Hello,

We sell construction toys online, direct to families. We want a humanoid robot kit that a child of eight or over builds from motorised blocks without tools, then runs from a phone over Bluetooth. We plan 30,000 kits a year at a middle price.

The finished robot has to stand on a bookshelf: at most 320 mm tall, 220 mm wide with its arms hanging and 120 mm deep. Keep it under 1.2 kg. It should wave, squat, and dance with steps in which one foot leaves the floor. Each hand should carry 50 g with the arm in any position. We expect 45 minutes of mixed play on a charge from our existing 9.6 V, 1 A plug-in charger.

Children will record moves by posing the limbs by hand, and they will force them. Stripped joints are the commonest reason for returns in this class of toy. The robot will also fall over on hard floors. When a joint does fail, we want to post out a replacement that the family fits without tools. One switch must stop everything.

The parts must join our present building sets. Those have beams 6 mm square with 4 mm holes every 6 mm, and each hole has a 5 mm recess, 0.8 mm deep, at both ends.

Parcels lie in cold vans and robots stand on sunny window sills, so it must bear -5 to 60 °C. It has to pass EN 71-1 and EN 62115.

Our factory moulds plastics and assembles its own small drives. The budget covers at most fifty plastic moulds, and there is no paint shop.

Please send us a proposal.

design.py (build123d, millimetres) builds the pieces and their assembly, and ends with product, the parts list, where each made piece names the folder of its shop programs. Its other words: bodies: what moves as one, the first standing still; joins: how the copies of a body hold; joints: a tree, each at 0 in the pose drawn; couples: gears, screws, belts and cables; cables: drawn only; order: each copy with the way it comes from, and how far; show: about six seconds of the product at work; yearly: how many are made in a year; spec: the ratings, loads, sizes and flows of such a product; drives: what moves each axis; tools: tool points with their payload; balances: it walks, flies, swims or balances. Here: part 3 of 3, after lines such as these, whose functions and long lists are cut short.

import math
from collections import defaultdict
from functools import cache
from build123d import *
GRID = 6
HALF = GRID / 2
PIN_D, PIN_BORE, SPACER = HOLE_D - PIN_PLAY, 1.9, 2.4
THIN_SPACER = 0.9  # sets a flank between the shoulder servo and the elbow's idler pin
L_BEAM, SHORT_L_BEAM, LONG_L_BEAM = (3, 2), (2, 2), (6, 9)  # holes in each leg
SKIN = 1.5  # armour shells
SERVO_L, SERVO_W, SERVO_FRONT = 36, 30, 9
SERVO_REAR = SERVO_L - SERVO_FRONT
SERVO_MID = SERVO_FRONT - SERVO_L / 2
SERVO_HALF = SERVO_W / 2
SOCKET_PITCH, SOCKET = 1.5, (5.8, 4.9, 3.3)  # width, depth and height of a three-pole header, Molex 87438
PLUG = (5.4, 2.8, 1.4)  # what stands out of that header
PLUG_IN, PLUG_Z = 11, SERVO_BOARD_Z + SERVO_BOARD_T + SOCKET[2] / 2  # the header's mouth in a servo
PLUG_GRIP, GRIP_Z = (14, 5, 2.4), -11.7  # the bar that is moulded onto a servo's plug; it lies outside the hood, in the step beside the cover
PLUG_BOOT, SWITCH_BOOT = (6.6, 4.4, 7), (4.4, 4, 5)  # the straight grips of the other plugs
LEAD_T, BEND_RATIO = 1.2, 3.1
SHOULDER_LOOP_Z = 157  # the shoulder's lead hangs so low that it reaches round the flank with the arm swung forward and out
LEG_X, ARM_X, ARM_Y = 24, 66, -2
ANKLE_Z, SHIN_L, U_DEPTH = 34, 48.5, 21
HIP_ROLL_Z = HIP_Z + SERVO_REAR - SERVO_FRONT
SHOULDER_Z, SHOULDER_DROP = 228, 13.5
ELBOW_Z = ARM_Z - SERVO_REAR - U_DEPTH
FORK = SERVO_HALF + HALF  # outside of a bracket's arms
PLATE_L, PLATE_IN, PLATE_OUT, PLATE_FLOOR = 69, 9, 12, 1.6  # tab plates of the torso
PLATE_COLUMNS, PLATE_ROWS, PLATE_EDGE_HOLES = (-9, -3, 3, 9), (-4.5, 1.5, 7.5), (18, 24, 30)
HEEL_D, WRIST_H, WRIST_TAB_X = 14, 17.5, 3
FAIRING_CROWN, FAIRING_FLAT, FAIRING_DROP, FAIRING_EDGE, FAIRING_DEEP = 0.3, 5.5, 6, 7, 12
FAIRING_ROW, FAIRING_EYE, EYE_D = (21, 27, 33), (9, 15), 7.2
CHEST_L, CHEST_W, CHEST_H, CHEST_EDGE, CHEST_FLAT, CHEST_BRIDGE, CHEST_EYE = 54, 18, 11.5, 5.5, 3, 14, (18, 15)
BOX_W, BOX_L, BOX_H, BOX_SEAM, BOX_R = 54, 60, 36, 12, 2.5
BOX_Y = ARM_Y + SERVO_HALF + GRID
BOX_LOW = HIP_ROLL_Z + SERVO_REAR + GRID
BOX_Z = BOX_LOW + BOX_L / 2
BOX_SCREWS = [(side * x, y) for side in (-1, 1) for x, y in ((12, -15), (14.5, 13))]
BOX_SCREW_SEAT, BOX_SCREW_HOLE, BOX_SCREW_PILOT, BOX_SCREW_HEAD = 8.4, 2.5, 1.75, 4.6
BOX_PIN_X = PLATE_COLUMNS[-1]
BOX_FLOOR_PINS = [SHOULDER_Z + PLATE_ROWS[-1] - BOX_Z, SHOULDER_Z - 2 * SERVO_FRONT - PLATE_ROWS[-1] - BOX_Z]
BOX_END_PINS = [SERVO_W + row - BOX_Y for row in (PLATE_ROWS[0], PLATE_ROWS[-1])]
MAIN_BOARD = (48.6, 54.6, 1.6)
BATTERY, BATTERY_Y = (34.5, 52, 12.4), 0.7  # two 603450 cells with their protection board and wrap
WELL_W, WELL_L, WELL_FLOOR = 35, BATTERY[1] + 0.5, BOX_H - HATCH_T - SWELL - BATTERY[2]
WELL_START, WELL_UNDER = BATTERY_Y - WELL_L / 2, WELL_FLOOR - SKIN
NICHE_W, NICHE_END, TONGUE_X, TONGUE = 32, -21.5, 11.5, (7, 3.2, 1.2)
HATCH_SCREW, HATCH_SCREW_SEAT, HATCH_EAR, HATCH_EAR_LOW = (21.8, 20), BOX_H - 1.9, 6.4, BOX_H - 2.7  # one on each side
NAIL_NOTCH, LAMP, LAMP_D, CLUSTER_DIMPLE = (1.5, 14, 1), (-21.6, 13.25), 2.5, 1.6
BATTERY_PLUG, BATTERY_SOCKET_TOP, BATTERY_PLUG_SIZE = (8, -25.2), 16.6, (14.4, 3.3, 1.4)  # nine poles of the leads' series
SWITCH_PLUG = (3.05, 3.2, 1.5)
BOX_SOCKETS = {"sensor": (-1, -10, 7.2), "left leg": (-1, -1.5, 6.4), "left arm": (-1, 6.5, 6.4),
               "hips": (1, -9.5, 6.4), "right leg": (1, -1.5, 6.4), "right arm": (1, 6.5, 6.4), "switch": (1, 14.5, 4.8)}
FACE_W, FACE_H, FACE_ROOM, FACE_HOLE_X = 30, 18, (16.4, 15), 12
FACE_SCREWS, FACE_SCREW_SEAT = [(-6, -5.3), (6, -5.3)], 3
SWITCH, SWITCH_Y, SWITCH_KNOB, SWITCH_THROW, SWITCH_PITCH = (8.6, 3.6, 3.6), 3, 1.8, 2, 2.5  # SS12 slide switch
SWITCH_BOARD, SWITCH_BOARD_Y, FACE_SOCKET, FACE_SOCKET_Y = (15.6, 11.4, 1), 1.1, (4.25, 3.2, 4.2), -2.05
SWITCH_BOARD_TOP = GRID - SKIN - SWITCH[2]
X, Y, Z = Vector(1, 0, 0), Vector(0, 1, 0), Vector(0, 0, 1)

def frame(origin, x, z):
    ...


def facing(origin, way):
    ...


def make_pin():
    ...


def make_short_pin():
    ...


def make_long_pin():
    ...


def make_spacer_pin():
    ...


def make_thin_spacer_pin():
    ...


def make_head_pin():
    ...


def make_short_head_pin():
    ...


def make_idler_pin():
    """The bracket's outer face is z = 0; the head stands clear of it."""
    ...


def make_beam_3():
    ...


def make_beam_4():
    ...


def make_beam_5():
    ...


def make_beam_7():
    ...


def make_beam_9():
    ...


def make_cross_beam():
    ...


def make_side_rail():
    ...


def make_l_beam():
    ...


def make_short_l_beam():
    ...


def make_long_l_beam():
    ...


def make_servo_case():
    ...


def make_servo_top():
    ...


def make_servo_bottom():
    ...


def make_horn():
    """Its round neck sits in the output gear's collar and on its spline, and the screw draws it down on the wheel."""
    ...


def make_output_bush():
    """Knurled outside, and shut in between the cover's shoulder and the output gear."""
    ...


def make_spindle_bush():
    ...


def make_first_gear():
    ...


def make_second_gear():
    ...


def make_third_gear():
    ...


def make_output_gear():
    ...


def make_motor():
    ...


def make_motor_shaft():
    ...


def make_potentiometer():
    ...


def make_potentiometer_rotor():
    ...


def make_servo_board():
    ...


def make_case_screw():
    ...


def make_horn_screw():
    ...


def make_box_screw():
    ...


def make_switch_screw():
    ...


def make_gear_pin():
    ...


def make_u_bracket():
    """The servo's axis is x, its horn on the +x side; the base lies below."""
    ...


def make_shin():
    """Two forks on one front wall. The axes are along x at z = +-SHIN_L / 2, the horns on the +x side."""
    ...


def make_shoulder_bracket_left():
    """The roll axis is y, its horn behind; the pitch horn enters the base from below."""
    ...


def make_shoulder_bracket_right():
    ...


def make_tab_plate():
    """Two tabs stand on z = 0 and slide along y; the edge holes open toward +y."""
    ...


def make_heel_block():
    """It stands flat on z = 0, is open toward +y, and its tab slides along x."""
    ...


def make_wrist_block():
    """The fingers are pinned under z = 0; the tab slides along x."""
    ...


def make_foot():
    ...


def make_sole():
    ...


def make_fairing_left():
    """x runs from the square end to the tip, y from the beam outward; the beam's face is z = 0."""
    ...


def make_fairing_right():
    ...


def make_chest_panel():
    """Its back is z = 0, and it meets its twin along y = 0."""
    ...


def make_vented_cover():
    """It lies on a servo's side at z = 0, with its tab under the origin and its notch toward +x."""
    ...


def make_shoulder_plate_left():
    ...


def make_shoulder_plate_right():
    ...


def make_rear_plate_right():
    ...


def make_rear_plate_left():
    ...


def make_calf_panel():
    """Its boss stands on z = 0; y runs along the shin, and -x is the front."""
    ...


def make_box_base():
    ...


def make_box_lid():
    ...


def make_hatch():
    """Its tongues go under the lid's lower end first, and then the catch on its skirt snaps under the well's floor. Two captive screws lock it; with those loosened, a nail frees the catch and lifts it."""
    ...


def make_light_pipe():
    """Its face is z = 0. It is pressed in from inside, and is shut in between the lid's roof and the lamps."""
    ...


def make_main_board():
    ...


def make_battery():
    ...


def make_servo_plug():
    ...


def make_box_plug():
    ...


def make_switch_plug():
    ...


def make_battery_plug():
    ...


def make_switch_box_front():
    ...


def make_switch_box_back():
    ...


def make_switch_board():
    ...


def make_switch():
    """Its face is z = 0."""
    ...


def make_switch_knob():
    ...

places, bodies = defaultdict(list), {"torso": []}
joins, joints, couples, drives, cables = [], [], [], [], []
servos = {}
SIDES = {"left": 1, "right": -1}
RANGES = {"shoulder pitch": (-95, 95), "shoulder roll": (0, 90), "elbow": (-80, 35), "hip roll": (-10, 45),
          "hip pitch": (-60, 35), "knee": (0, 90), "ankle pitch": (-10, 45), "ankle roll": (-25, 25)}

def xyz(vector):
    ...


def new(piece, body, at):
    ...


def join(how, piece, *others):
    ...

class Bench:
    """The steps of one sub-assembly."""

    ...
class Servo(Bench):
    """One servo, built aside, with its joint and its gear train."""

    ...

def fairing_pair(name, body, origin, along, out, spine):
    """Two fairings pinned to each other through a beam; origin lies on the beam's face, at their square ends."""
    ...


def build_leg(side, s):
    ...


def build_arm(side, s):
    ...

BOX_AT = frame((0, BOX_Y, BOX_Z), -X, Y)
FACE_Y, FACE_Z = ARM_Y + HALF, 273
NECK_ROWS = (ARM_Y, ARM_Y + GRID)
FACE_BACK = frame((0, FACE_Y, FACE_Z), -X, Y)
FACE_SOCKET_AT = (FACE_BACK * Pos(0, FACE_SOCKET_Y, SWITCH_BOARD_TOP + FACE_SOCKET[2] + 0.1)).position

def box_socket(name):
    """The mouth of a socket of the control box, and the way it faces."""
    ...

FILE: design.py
def build_control_box():
    bench = Bench("control box")
    bench.base = bench.add("Box base", "torso", BOX_AT)
    bench.add("Main board", "torso", BOX_AT * Pos(0, 0, BOX_SEAM - MAIN_BOARD[2]), Y)
    top = Bench("box lid with light pipe")
    bench.lid = top.add("Box lid", "torso", BOX_AT)
    join("press", top.add("Light pipe", "torso", BOX_AT * Pos(*LAMP, BOX_H), -Y, 26), bench.lid)
    bench.put(top, Y)
    bench.put([new("Box screw", "torso", BOX_AT * facing((x, y, BOX_SCREW_SEAT), -Z)) for x, y in BOX_SCREWS], -Y, 20)
    bench.add("Battery plug", "torso", BOX_AT * Pos(*BATTERY_PLUG, BATTERY_SOCKET_TOP), path=[xyz(Y * GRID), xyz(Z * HALF), xyz(Y * 16)])
    bench.add("Battery", "torso", BOX_AT * Pos(0, BATTERY_Y, WELL_FLOOR), Y, 18)
    swing = {"at": xyz((BOX_AT * Pos(0, WELL_START, BOX_H)).position), "axis": xyz(-X), "angle": 10}
    hatch = bench.add("Hatch", "torso", BOX_AT, turn=swing, path=[xyz(Z * HALF), xyz(Y * 20)])
    screws = bench.put([new("Box screw", "torso", BOX_AT * Pos(side * HATCH_SCREW[0], HATCH_SCREW[1], HATCH_SCREW_SEAT)) for side in (1, -1)], Y, 12)
    join("snap", hatch, bench.lid, *screws)
    return bench


def build_switch_box():
    bench, seat = Bench("switch box"), FACE_BACK * Pos(0, SWITCH_Y, GRID - SKIN)
    bench.back = bench.add("Switch box back", "torso", FACE_BACK)
    card = Bench("switch card")
    board = card.add("Switch board", "torso", FACE_BACK * Pos(0, 0, SWITCH_BOARD_TOP - SWITCH_BOARD[2]))
    switch, knob = card.put([new("Switch", "torso", seat), new("Switch knob", "switch", seat * Pos(SWITCH_THROW / 2, 0, 0))], Y)
    join("solder", board, switch)
    bench.put(card, -Y)
    bench.front = bench.add("Switch box front", "torso", frame((0, FACE_Y, FACE_Z), X, -Y), -Y)
    bench.put([new("Switch screw", "torso", FACE_BACK * Pos(x, y, FACE_SCREW_SEAT)) for x, y in FACE_SCREWS], Y, 12)
    joints.append({"name": "switch", "type": "slide", "on": "torso", "moves": "switch", "at": xyz(seat.position), "axis": [1, 0, 0], "range": [0, SWITCH_THROW], "holds_by": [knob, switch]})
    return bench


def build_head(robot, face, necks, deck):
    """The head stands on two cross beams, which lie on the chest posts at z = deck."""
    rows, cheeks, long_pins = NECK_ROWS, {}, []
    for s in (1, -1):
        pin = robot.pins("Pin", "torso", [(s * FACE_HOLE_X, rows[0], deck + GRID)], Z, necks[0])
        long_pins += robot.pins("Long pin", "torso", [(s * FACE_HOLE_X, rows[1], deck + GRID)], Z, necks[1])
        cheeks[s] = robot.onto(pin, new("L-beam", "torso", frame((s * FACE_HOLE_X, ARM_Y - GRID, deck + GRID + HALF), Y, -Z)), Z)
    robot.onto(long_pins, new("Grey beam 5", "torso", Pos(-FACE_HOLE_X, rows[1], deck + 2 * GRID + HALF)), Z)
    heights = (FACE_Z - GRID, FACE_Z)
    pins = [pin for s in (1, -1) for pin in robot.pins("White pin", "torso", [(s * FACE_HOLE_X, FACE_Y - GRID, z) for z in heights], Y, cheeks[s])]
    robot.onto(pins, face, Y, face.front)
    robot.pins("Red eye pin", "torso", [(s * FACE_HOLE_X, FACE_Y - GRID, FACE_Z + GRID) for s in (1, -1)], -Y, face.front)
    for s in (1, -1):
        root = Vector(s * FACE_HOLE_X, FACE_Y + GRID + HALF, heights[0])
        pins = robot.pins("White pin", "torso", [(root.X, FACE_Y + GRID, z) for z in heights], Y, face.back)
        ear = robot.onto(pins, new("Cross beam", "torso", frame(root, Z, Y)), Y)
        pin = robot.pins("White pin", "torso", [root + (s * HALF, 0, 2 * GRID)], s * X, ear)
        robot.onto(pin, new("Grey beam 4", "torso", frame(root + (s * GRID, 0, -GRID), Z, X)), s * X)


def build_robot(box, switch_box):
    robot, trunk = Bench("robot"), Bench("trunk")
    inner, _, outer = PLATE_EDGE_HOLES
    top, bottom = SHOULDER_Z + PLATE_OUT, SHOULDER_Z - 2 * SERVO_FRONT - PLATE_OUT
    rows = {-1: ARM_Y - FORK, 1: ARM_Y + FORK}  # the edge holes of the front and the rear plates
    chest_y, chest_z = ARM_Y - 6 * GRID - HALF, top - CHEST_W

    # Four tab plates tie the two shoulder servos together
    def tab_plate(face, up):
        seat = (0, ARM_Y + face * SERVO_HALF, SHOULDER_Z - SERVO_FRONT + up * SERVO_FRONT)
        return new("Tab plate", "torso", frame(seat, (up * Z).cross(-face * Y), -face * Y))

    plates = {(face, up): tab_plate(face, up) for face in (-1, 1) for up in (1, -1)}
    shoulders = {s: Servo(side, "shoulder pitch", (s * LEG_X, ARM_Y, SHOULDER_Z), Z, s * X, "torso", f"{side} shoulder", -X) for side, s in SIDES.items()}
    trunk.put(plates[-1, 1])
    for servo in shoulders.values():
        for way in (Y, -Y):
            servo.plug(servo, way)
        trunk.put(servo, -Z, 24)
        join("snap", servo.case, *plates.values())
    for face, up in ((1, 1), (-1, -1), (1, -1)):
        trunk.put(plates[face, up], up * Z, 22)

    # The control box is pinned behind them, and the hip roll servos hang under it
    pins = [pin for up, z in zip((1, -1), BOX_FLOOR_PINS) for pin in trunk.pins("Short pin", "torso", [(x, BOX_Y, BOX_Z + z) for x in (-BOX_PIN_X, BOX_PIN_X)], Y, plates[1, up])]
    trunk.onto(pins, box, Y, box.base)
    pelvis, hips = Bench("pelvis"), {}
    plate = pelvis.add("Tab plate", "torso", frame((0, SERVO_W, BOX_LOW - GRID), -X, -Z))
    for side, s in SIDES.items():
        hips[s] = Servo(side, "hip roll", (s * LEG_X, SERVO_W, HIP_ROLL_Z), -Z, -Y, "torso", f"{side} hip", -s * Y)
        pelvis.put(hips[s], Y, 32)
        join("snap", hips[s].case, plate)
    for s, way in ((-1, -X), (-1, X), (1, -X)):
        hips[s].plug(pelvis, way)
    for y, half in zip(BOX_END_PINS, (box.base, box.lid)):
        join("snap", half, *pelvis.pins("Short pin", "torso", [(x, BOX_Y + y, BOX_LOW) for x in (-BOX_PIN_X, BOX_PIN_X)], Z, plate))
    trunk.put(pelvis, -Z)

    # Side rails with the flanks, and the waist shield on two hangers
    waist_pins, flank_y = [], rows[-1] + GRID
    for s in (1, -1):
        pins = [trunk.pins("Pin", "torso", [(s * outer, y, bottom)], -Z, plates[face, -1])[0] for face, y in rows.items()]
        rail = new("Side rail", "torso", frame((s * outer, chest_y - HALF, bottom - HALF), Y, X))
        trunk.onto(pins, rail, -Z)
        pin = trunk.pins("Pin", "torso", [(s * inner, rows[-1], bottom)], -Z, plates[-1, -1])
        hanger = trunk.onto(pin, new("Grey L-beam", "torso", frame((s * inner, flank_y, bottom - HALF), -Y, Z)), -Z)
        waist_pins += trunk.pins("Spacer pin", "torso", [(s * inner, flank_y - HALF, bottom - GRID - FAIRING_EYE[0])], -Y, hanger)
        flank = fairing_pair(f"flank {s:+d}", "torso", (s * (outer + HALF + THIN_SPACER + FAIRING_DEEP), flank_y, bottom - HALF + FAIRING_EYE[0]), -Z, s * X, "Beam 7")
        for fairing, spot in flank.eyes:
            join("snap", fairing, *trunk.pins("Thin spacer pin", "torso", [spot - s * X * THIN_SPACER], s * X, rail))
        trunk.put(flank, s * X)
    waist = fairing_pair("waist shield", "torso", (0, flank_y - HALF - SPACER - FAIRING_DEEP, bottom - GRID), -Z, -Y, "Beam 7")
    trunk.put(waist, -Y)
    for (fairing, _), pin in zip(waist.eyes, waist_pins):
        join("snap", fairing, pin)

    # The legs are stood side by side, the trunk's horns slide down into their hip servos, and the arms slide onto the shoulders' horns
    limbs = {side: (build_leg(side, s), build_arm(side, s)) for side, s in SIDES.items()}
    for leg, _ in limbs.values():
        robot.put(leg, Z, 160)
    robot.put(trunk, Z, 60)
    for side, s in SIDES.items():
        leg, arm = limbs[side]
        robot.put(arm, Z, 160)
        join("snap", leg.hip.case, hips[s].horn)
        join("snap", arm.bracket, shoulders[s].horn)
        servos[f"{side} shoulder roll"].plug(robot, -s * X)

    # Chest posts with the neck beams, top rails and collar
    posts, necks, tall_pins = {}, [], {}
    for s in (1, -1):
        pins = [robot.pins("Pin", "torso", [(s * inner, y, top)], Z, plates[face, 1])[0] for face, y in rows.items()]
        posts[s] = robot.onto(pins, new("Long L-beam", "torso", frame((s * inner, chest_y + HALF, top + HALF), Y, Z)), Z)
    for y in NECK_ROWS:
        pins = [robot.pins("Pin", "torso", [(s * inner, y, top + GRID)], Z, posts[s])[0] for s in (1, -1)]
        necks.append(robot.onto(pins, new("Grey beam 7", "torso", Pos(-3 * GRID, y, top + GRID + HALF)), Z))
    for s in (1, -1):
        tall_pins[s] = {y: robot.pins("Long pin", "torso", [(s * outer, y, top)], Z, plates[face, 1])[0] for face, y in rows.items()}
        collar_y = chest_y + GRID + HALF
        rail = robot.add("Grey beam 9", "torso", frame((s * outer, collar_y, top + HALF), Y, Z), Z)
        epaulet = fairing_pair(f"epaulet {s:+d}", "torso", (s * (outer - FAIRING_EYE[0]), ARM_Y, top + GRID + FAIRING_DEEP), s * X, Z, "Beam 7")
        robot.put(epaulet, Z)
        for fairing, spot in epaulet.eyes:
            join("snap", fairing, tall_pins[s][round(spot.Y)])
        collar = Bench(f"collar {s:+d}")
        stub = collar.add("L-beam", "torso", frame((s * LEG_X, chest_y + HALF, top + HALF), Y, Z))
        pin = collar.pins("Pin", "torso", [(s * LEG_X, collar_y, top + GRID)], Z, stub)
        tie = collar.onto(pin, new("Beam 3", "torso", frame((s * inner, collar_y, top + GRID + HALF), s * X, Z)), Z)
        pins = [robot.pins("Pin", "torso", [(s * x, collar_y, top + GRID)], Z, beam)[0] for x, beam in ((inner, posts[s]), (outer, rail))]
        robot.put(collar, Z, 28)
        join("snap", tie, *pins)
    build_head(robot, switch_box, necks, top + GRID)

    # Chest panels, and a fairing at each of their ends
    panels = {}
    for up, piece in ((1, "Pin"), (-1, "Grey pin")):
        pins = [robot.pins(piece, "torso", [(s * CHEST_EYE[0], chest_y, chest_z + up * CHEST_EYE[1])], -Y, posts[s])[0] for s in (1, -1)]
        panels[up] = robot.onto(pins, new("Chest panel", "torso", frame((0, chest_y, chest_z), up * X, -Y)), -Y)
    for s, piece in ((1, "Fairing right"), (-1, "Fairing left")):
        corner = Vector(s * CHEST_L / 2, chest_y - GRID, bottom)
        pins = [robot.pins("Short pin", "torso", [corner + (0, HALF, x)], s * X, panels[up], flipped=True)[0] for x, up in ((FAIRING_ROW[0], -1), (FAIRING_ROW[2], 1))]
        robot.onto(pins, new(piece, "torso", frame(corner, Z, -Y)), s * X)

    # The five chains and the switch's lead are plugged in
    for socket in list(BOX_SOCKETS)[1:]:
        seat, way = box_socket(socket)
        robot.add("Switch plug" if socket == "switch" else "Box plug", "torso", frame(seat, Z, way), way, 6)
    robot.add("Switch plug", "torso", frame(FACE_SOCKET_AT, X, Y), Y, 8)
    return robot


control_box, switch_box = build_control_box(), build_switch_box()
order = build_robot(control_box, switch_box).steps


# ---- Leads. Each is held in the grips of its two plugs, lies in the step beside a servo's cover, and crosses each joint in a free loop.
# A socket that a plate, a cover or the shin hides gets its lead before that piece goes on.

def lead(*corners):
    """A flat lead along (body, point) corners, rounded at each of them."""
    spots = [Vector(spot) for _, spot in corners]
    ways = [(b - a).normalized() for a, b in zip(spots, spots[1:])]
    through = [[corners[0][0], xyz(spots[0]), xyz(ways[0])]]
    for (body, _), spot, before, after in zip(corners[1:], spots[1:], ways, ways[1:]):
        run = BEND_RATIO * LEAD_T * math.tan(math.radians(before.get_angle(after)) / 2)
        through += [[body, xyz(spot - before * run), xyz(before)], [body, xyz(spot + after * run), xyz(after)]]
    through.append([corners[-1][0], xyz(spots[-1]), xyz(ways[-1])])
    apart = [point for point, last in zip(through, [None, *through]) if last is None or math.dist(point[1], last[1]) > 0.3]
    cables.append({"d": LEAD_T, "finish": "black rubber", "through": apart})


def servo_end(joint, way, along, run):
    """A lead's straight way out of the plug in the socket that faces that way."""
    servo = servos[joint]
    end = (servo.at * Pos(SERVO_MID, 0, GRIP_Z)).position + way * (PLUG_IN + PLUG[2] + PLUG_GRIP[2] / 2) + along * PLUG_GRIP[0] / 2
    return [(servo.body, end), (servo.body, end + along * run)]


def box_end(socket, run):
    seat, way = box_socket(socket)
    end = seat + way * (SWITCH_PLUG[2] + SWITCH_BOOT[2] if socket == "switch" else PLUG[2] + PLUG_BOOT[2])
    return [("torso", end), ("torso", end + way * run)]


def wire_side(side, s):
    def on(link, *spots):
        return [(link if link == "torso" else f"{side} {link}", (s * x, y, z)) for x, y, z in spots]

    def end(axis, way, along, run):
        return servo_end(f"{side} {axis}", way, along, run)

    out, step = s * X, PLUG_IN + PLUG[2] + PLUG_GRIP[2] / 2
    inner, arm_z, leg_z = LEG_X + GRIP_Z, *(box_socket(f"{side} {limb}")[0].Z for limb in ("arm", "leg"))
    lead(*box_end(f"{side} arm", 4), *on("torso", (38.1, 23, arm_z), (38.1, 23, 187), (inner + 12, ARM_Y + step, 187)), *end("shoulder pitch", Y, -Z, 25)[::-1])
    lead(*end("shoulder pitch", -Y, -Z, 12.6), *on("torso", (24, 0, 199.4), (36, 11.5, 199.4), (39.5, 11.5, SHOULDER_LOOP_Z)),
         *on("upper arm", (48.3, 11.5, SHOULDER_LOOP_Z), (48.3, 11.5, 191.4), (48.3, ARM_Y + GRIP_Z, 191.4)), *end("shoulder roll", -out, -Z, 3)[::-1])
    lead(*end("shoulder roll", out, Z, 12.8), *on("upper arm", (ARM_X + step, 10, 225.3), (ARM_X + step, 10, 195), (ARM_X + step - 6, 21, 193), (ARM_X + GRIP_Z, 23, 178)),
         *on("forearm", (ARM_X + GRIP_Z, 23, 145)), *end("elbow", Y, -Z, 5.5)[::-1])
    lead(*box_end(f"{side} leg", 7.5), *on("torso", (41.6, 26, leg_z - 10), (41.6, 24, 171), (30, 6, 171)), *end("hip pitch", -Y, Z, 24.5)[::-1])
    lead(*end("hip pitch", Y, Z, 4.5), *on("hip", (4, step, 151)), *on("thigh", (4, step + 4, 103), (4, -step, 103)), *end("knee", -Y, Z, 4.5)[::-1])
    lead(*end("knee", Y, Z, 5), *on("thigh", (inner, 27, 103.5)), *on("ankle", (6, 27, 72), (6, 22, ANKLE_Z + 20.5)), *end("ankle pitch", Y, Z, 4.5)[::-1])
    lead(*end("ankle pitch", -Y, Z, 12.8), *on("ankle", (inner, 24, ANKLE_Z + 28.8)), *on("foot", (5, 44, ANKLE_Z + 23.5), (8, SERVO_W - GRIP_Z, ANKLE_Z + step)), *end("ankle roll", Z, -out, 1)[:1])


def wire_control_box():
    for side, s in SIDES.items():
        wire_side(side, s)
    lead(*box_end("hips", 4), *servo_end("right hip roll", -X, Z, 20)[::-1])
    lead(*servo_end("right hip roll", X, -Z, 8), *servo_end("left hip roll", -X, -Z, 8)[::-1])
    head, far = FACE_SOCKET_AT + Y * (SWITCH_PLUG[2] + SWITCH_BOOT[2]), box_end("switch", 4)
    corner = far[1][1]
    lead(*[("torso", spot) for spot in (head, (0, corner.Y, head.Z), (0, corner.Y, 247), (corner.X, corner.Y, 247))], *far[::-1])
    for k in (-1, 0, 1):  # the pack's four plus cores, its thermistor and its four minus cores, long enough to plug in with the pack lifted out
        x, y, z = BATTERY_PLUG[0] + 2.5 * k * SOCKET_PITCH, BATTERY_Y - BATTERY[1] / 2 - LEAD_T / 2, WELL_FLOOR + GRID + 2.5 * k
        spots = (-NICHE_W / 2 + 2, y, z), (x, y, z), (x, y, BATTERY_SOCKET_TOP + BATTERY_PLUG_SIZE[2])
        lead(*[("torso", (BOX_AT * Pos(spot)).position) for spot in spots])


wire_control_box()

if __name__ == "__main__":
    def copies(name, piece):
        return [at * piece for at in places[name]]

    assembly = Compound(children=[
        *copies("Servo case", make_servo_case()),  # Servo case
        *copies("Servo top", make_servo_top()),  # Servo top
        *copies("Servo bottom", make_servo_bottom()),  # Servo bottom
        *copies("Horn", make_horn()),  # Horn
        *copies("Output bush", make_output_bush()),  # Output bush
        *copies("First gear", make_first_gear()),  # First gear
        *copies("Second gear", make_second_gear()),  # Second gear
        *copies("Third gear", make_third_gear()),  # Third gear
        *copies("Output gear", make_output_gear()),  # Output gear
        *copies("Servo board", make_servo_board()),  # Servo board
        *copies("U-bracket", make_u_bracket()),  # U-bracket
        *copies("Shin", make_shin()),  # Shin
        *copies("Shoulder bracket left", make_shoulder_bracket_left()),  # Shoulder bracket left
        *copies("Shoulder bracket right", make_shoulder_bracket_right()),  # Shoulder bracket right
        *copies("Tab plate", make_tab_plate()),  # Tab plate
        *copies("Heel block", make_heel_block()),  # Heel block
        *copies("Wrist block", make_wrist_block()),  # Wrist block
        *copies("Foot", make_foot()),  # Foot
        *copies("Sole", make_sole()),  # Sole
        *copies("Fairing left", make_fairing_left()),  # Fairing left
        *copies("Fairing right", make_fairing_right()),  # Fairing right
        *copies("Chest panel", make_chest_panel()),  # Chest panel
        *copies("Vented cover", make_vented_cover()),  # Vented cover
        *copies("Calf panel", make_calf_panel()),  # Calf panel
        *copies("Shoulder plate left", make_shoulder_plate_left()),  # Shoulder plate left
        *copies("Shoulder plate right", make_shoulder_plate_right()),  # Shoulder plate right
        *copies("Rear plate left", make_rear_plate_left()),  # Rear plate left

        *copies("Rear plate right", make_rear_plate_right()),  # Rear plate right
        *copies("Beam 3", make_beam_3()),  # Beam 3
        *copies("Grey beam 3", make_beam_3()),  # Grey beam 3
        *copies("Grey beam 4", make_beam_4()),  # Grey beam 4
        *copies("Grey beam 5", make_beam_5()),  # Grey beam 5
        *copies("Beam 7", make_beam_7()),  # Beam 7
        *copies("Grey beam 7", make_beam_7()),  # Grey beam 7
        *copies("Grey beam 9", make_beam_9()),  # Grey beam 9
        *copies("Side rail", make_side_rail()),  # Side rail
        *copies("Cross beam", make_cross_beam()),  # Cross beam
        *copies("White cross beam", make_cross_beam()),  # White cross beam
        *copies("L-beam", make_l_beam()),  # L-beam
        *copies("Grey L-beam", make_l_beam()),  # Grey L-beam
        *copies("Short L-beam", make_short_l_beam()),  # Short L-beam
        *copies("Long L-beam", make_long_l_beam()),  # Long L-beam
        *copies("Pin", make_pin()),  # Pin
        *copies("White pin", make_pin()),  # White pin
        *copies("Grey pin", make_pin()),  # Grey pin
        *copies("Short pin", make_short_pin()),  # Short pin
        *copies("Long pin", make_long_pin()),  # Long pin
        *copies("Spacer pin", make_spacer_pin()),  # Spacer pin
        *copies("Thin spacer pin", make_thin_spacer_pin()),  # Thin spacer pin
        *copies("Idler pin", make_idler_pin()),  # Idler pin
        *copies("Head pin", make_head_pin()),  # Head pin
        *copies("Red head pin", make_head_pin()),  # Red head pin
        *copies("Short head pin", make_short_head_pin()),  # Short head pin
        *copies("Red eye pin", make_short_head_pin()),  # Red eye pin
        *copies("Box base", make_box_base()),  # Box base
        *copies("Box lid", make_box_lid()),  # Box lid
        *copies("Hatch", make_hatch()),  # Hatch
        *copies("Main board", make_main_board()),  # Main board
        *copies("Switch board", make_switch_board()),  # Switch board
        *copies("Switch box front", make_switch_box_front()),  # Switch box front
        *copies("Switch box back", make_switch_box_back()),  # Switch box back
        *copies("Motor", make_motor()),  # Motor
        *copies("Motor shaft", make_motor_shaft()),  # Motor shaft
        *copies("Potentiometer", make_potentiometer()),  # Potentiometer
        *copies("Potentiometer rotor", make_potentiometer_rotor()),  # Potentiometer rotor
        *copies("Gear pin", make_gear_pin()),  # Gear pin
        *copies("Spindle bush", make_spindle_bush()),  # Spindle bush
        *copies("Case screw", make_case_screw()),  # Case screw
        *copies("Horn screw", make_horn_screw()),  # Horn screw
        *copies("Box screw", make_box_screw()),  # Box screw
        *copies("Switch screw", make_switch_screw()),  # Switch screw
        *copies("Battery", make_battery()),  # Battery
        *copies("Light pipe", make_light_pipe()),  # Light pipe
        *copies("Servo plug", make_servo_plug()),  # Servo plug
        *copies("Box plug", make_box_plug()),  # Box plug
        *copies("Switch plug", make_switch_plug()),  # Switch plug
        *copies("Battery plug", make_battery_plug()),  # Battery plug
        *copies("Switch", make_switch()),  # Switch
        *copies("Switch knob", make_switch_knob()),  # Switch knob
    ])

WHITE, GREY, DARK, TURQUOISE = "#f1f1f1 plastic", "#a2a2a4 plastic", "#39393b plastic", "#3fd3e0 plastic"
PALE, YELLOW, RED = "#cfcfd0 plastic", "#e3cf3c plastic", "#d92a24 plastic"
ACETAL, GEAR_STEEL = "acetal (POM)", "alloy steel 42CrMo4"
MOTOR = "N20 brushed DC motor 7.4 V 24000 rpm 3 mN m stall with brass pinion"
POTENTIOMETER = "9 mm servo potentiometer 5k without stops, rotor with 1.5 mm D-bore"
SLIDE_SWITCH = "SS12 slide switch 12 V 0.5 A"

LEAN = 10  # brings the mass centre over the standing foot before the other one lifts
WINGS = {"shoulder roll": 75, "elbow": -30}
LEAN_ON = {**WINGS, "hip roll": -LEAN, "ankle roll": LEAN}
LEAN_OFF = {"shoulder roll": 12, "hip roll": LEAN, "ankle roll": -LEAN}
STAND = {**WINGS, "hip roll": -6, "ankle roll": 12}
STEP = {**LEAN_OFF, "hip roll": 5, "hip pitch": 35, "knee": 50, "ankle pitch": 15, "ankle roll": -11, "shoulder pitch": 75, "elbow": 30}
CHEER = {"shoulder pitch": 90, "shoulder roll": 35, "elbow": 35}


def pose(seconds, **limbs):
    return {"move": {f"{side} {axis}": limbs[side].get(axis, 0) for side in SIDES for axis in RANGES}, "seconds": seconds}


def made(folder, material, finish):
    return {"folder": folder, "material": material, "finish": finish}


product = {
    "name": "Servo building-block humanoid toy robot",
    "yearly": 30000,
    "pieces": {
        "Servo case": made("servo_case", "PC-ABS", DARK),
        "Servo top": made("servo_top", "PC-ABS", DARK),
        "Servo bottom": made("servo_bottom", "PC-ABS", DARK),
        "Horn": made("horn", "PC", GREY),
        "Output bush": made("output_bush", "phosphor bronze", "phosphor bronze"),
        "First gear": made("first_gear", GEAR_STEEL, "steel"),
        "Second gear": made("second_gear", GEAR_STEEL, "steel"),
        "Third gear": made("third_gear", GEAR_STEEL, "steel"),
        "Output gear": made("output_gear", GEAR_STEEL, "steel"),
        "Servo board": made("servo_board", "FR4", "green plastic"),
        "U-bracket": made("u_bracket", "PC-ABS", GREY),
        "Shin": made("shin", "PC-ABS", GREY),
        "Shoulder bracket left": made("shoulder_bracket_left", "PC-ABS", GREY),
        "Shoulder bracket right": made("shoulder_bracket_right", "PC-ABS", GREY),
        "Tab plate": made("tab_plate", "PC-ABS", GREY),
        "Heel block": made("heel_block", "PC-ABS", GREY),
        "Wrist block": made("wrist_block", "PC-ABS", GREY),
        "Foot": made("foot", "ABS", PALE),
        "Sole": made("sole", "ABS", PALE),
        "Fairing left": made("fairing_left", "ABS", WHITE),
        "Fairing right": made("fairing_right", "ABS", WHITE),
        "Chest panel": made("chest_panel", "ABS", WHITE),
        "Vented cover": made("vented_cover", "ABS", WHITE),
        "Calf panel": made("calf_panel", "ABS", WHITE),
        "Shoulder plate left": made("shoulder_plate_left", "ABS", TURQUOISE),
        "Shoulder plate right": made("shoulder_plate_right", "ABS", TURQUOISE),
        "Rear plate left": made("rear_plate_left", "ABS", TURQUOISE),
        "Rear plate right": made("rear_plate_right", "ABS", TURQUOISE),
        "Beam 3": made("beam_3", "ABS", TURQUOISE),
        "Grey beam 3": made("beam_3", "ABS", GREY),
        "Grey beam 4": made("beam_4", "ABS", PALE),
        "Grey beam 5": made("beam_5", "ABS", GREY),
        "Beam 7": made("beam_7", "ABS", TURQUOISE),
        "Grey beam 7": made("beam_7", "ABS", GREY),
        "Grey beam 9": made("beam_9", "ABS", GREY),
        "Side rail": made("side_rail", "ABS", GREY),
        "Cross beam": made("cross_beam", "ABS", TURQUOISE),
        "White cross beam": made("cross_beam", "ABS", WHITE),
        "L-beam": made("l_beam", "ABS", TURQUOISE),
        "Grey L-beam": made("l_beam", "ABS", GREY),
        "Short L-beam": made("short_l_beam", "ABS", GREY),
        "Long L-beam": made("long_l_beam", "ABS", GREY),
        "Pin": made("pin", ACETAL, YELLOW),
        "White pin": made("pin", ACETAL, WHITE),
        "Grey pin": made("pin", ACETAL, GREY),
        "Short pin": made("short_pin", ACETAL, YELLOW),
        "Long pin": made("long_pin", ACETAL, YELLOW),
        "Spacer pin": made("spacer_pin", ACETAL, YELLOW),
        "Thin spacer pin": made("thin_spacer_pin", ACETAL, YELLOW),
        "Idler pin": made("idler_pin", ACETAL, YELLOW),
        "Head pin": made("head_pin", ACETAL, YELLOW),
        "Red head pin": made("head_pin", ACETAL, RED),
        "Short head pin": made("short_head_pin", ACETAL, YELLOW),
        "Red eye pin": made("short_head_pin", ACETAL, RED),
        "Box base": made("box_base", "ABS", GREY),
        "Box lid": made("box_lid", "ABS", GREY),
        "Hatch": made("hatch", "ABS", GREY),
        "Main board": made("main_board", "FR4", "green plastic"),
        "Switch board": made("switch_board", "FR4", "green plastic"),
        "Switch box front": made("switch_box_front", "ABS", GREY),
        "Switch box back": made("switch_box_back", "ABS", GREY),
        "Motor": {"bought": MOTOR, "finish": "zinc steel", "material": "steel", "grams": 6},
        "Motor shaft": {"bought": MOTOR, "finish": "brass", "material": "steel", "grams": 0.2},
        "Potentiometer": {"bought": POTENTIOMETER, "finish": "black plastic", "material": "PBT-GF30", "grams": 0.7},
        "Potentiometer rotor": {"bought": POTENTIOMETER, "finish": "white plastic", "material": "PBT-GF30", "grams": 0.05},
        "Gear pin": {"bought": "hardened dowel pin 1.5 x 12 to ISO 8734", "finish": "steel", "material": "bearing steel 100Cr6", "grams": 0.17},
        "Spindle bush": {"bought": "oil-filled sintered bronze bush 2 x 5 x 2 to ISO 2795", "finish": "phosphor bronze", "material": "phosphor bronze", "grams": 0.22},
        "Case screw": {"bought": "TAPPING 1.7x26"},
        "Horn screw": {"bought": "ISO7045 M2x5"},
        "Box screw": {"bought": "TAPPING 2.2x9.5"},
        "Switch screw": {"bought": "TAPPING 1.7x7"},
        "Battery": {"bought": "lithium-ion battery pack 2S 7.4 V 1.2 Ah 10C with protection board, thermistor and lead", "finish": "blue plastic", "material": "lithium-ion", "grams": 48},
        "Light pipe": {"bought": "rear-mount light pipe 2.5 x 23 with flange", "finish": "clear", "material": "PC", "grams": 0.14},
        "Servo plug": {"bought": "Molex Pico-SPOX 87439-0300 plug, 3 poles 3.5 A, with moulded angle grip and strain relief", "finish": "white plastic", "material": "PA6", "grams": 0.25},
        "Box plug": {"bought": "Molex Pico-SPOX 87439-0300 plug, 3 poles 3.5 A, with moulded straight grip and strain relief", "finish": "white plastic", "material": "PA6", "grams": 0.3},
        "Switch plug": {"bought": "Molex 51021-0200 1.25 mm plug with moulded straight grip and strain relief", "finish": "white plastic", "material": "PA6", "grams": 0.13},
        "Battery plug": {"bought": "Molex Pico-SPOX 87439-0900 crimp plug, 9 poles 3.5 A", "finish": "white plastic", "material": "PA6", "grams": 0.2},
        "Switch": {"bought": SLIDE_SWITCH, "finish": "zinc steel", "material": "steel", "grams": 0.4},
        "Switch knob": {"bought": SLIDE_SWITCH, "finish": "black plastic", "material": "PA6", "grams": 0.05},
    },
    "bodies": bodies,
    "joins": joins,
    "joints": joints,
    "couples": couples,
    "drives": drives,
    "tools": [{"on": f"L-beam-{k}", "at": [s * (ARM_X - WRIST_TAB_X + 2 * GRID), ARM_Y - GRID, ELBOW_Z - SERVO_REAR - WRIST_H - HALF - GRID * L_BEAM[0]], "payload_kg": 0.05} for k, s in ((1, 1), (3, -1))],
    "balances": True,
    # Rails: 7.4 V from the 2S pack, through four plus and four minus contacts of 3.5 A (14 A), a 10 A fuse and a P-channel MOSFET, which the slide switch in the head turns on softly;
    # it is the stop for all drives. 2 to 3 A in a dance, 6.4 A with every drive at its rating, 12.8 A for a moment with every drive at its limit.
    # 3.3 V, 0.5 A for the controller, a module with Bluetooth Low Energy, from a step-down converter; 9.6 V, 1 A from the jack to the charger, 0.3 A to the pack, whose thermistor the charger reads.
    # The charger lights the lamp from the jack, red while it charges and green when the pack is full, whether the switch is on or off.
    # Five chains of three-core leads (7.4 V, ground, half-duplex data) run from the box through the two sockets of each servo: for each arm shoulder pitch, shoulder roll, elbow;
    # for each leg hip pitch, knee, ankle pitch, ankle roll; and one through both hip rolls. A leg takes 1.6 A at its rating and 3.2 A at its limit.
    # Plugs and leads bear 3.5 A; each chain has a resettable fuse that holds 2 A and is sure to trip at 3.5 A.
    # In each servo the motor is soldered to a DRV8231A bridge (3.7 A), which chops at 0.8 A and reports the current. The controller reads that, a thermistor beside the can
    # and the potentiometer on its ADC, and lets the servo go limp after 2 s at the limit or at 70 C. There are no brakes.
    "cables": cables,
    "order": order,
    "show": [
        pose(0.6, left=WINGS, right=WINGS),
        pose(0.7, left=LEAN_ON, right=LEAN_OFF),
        pose(0.6, left=STAND, right=STEP),
        pose(0.7, left=LEAN_ON, right=LEAN_OFF),
        pose(1, left=LEAN_OFF, right=LEAN_ON),
        pose(0.6, left=STEP, right=STAND),
        pose(0.7, left=LEAN_OFF, right=LEAN_ON),
        pose(0.8, left=CHEER, right=CHEER),
        pose(0.7, left={}, right={}),
    ],
    "spec": {"grams": 1050, "volts": 7.4, "watts": 11, "run_hours": 0.75, "celsius": [-5, 60], "size": [195, 108, 288]},
}
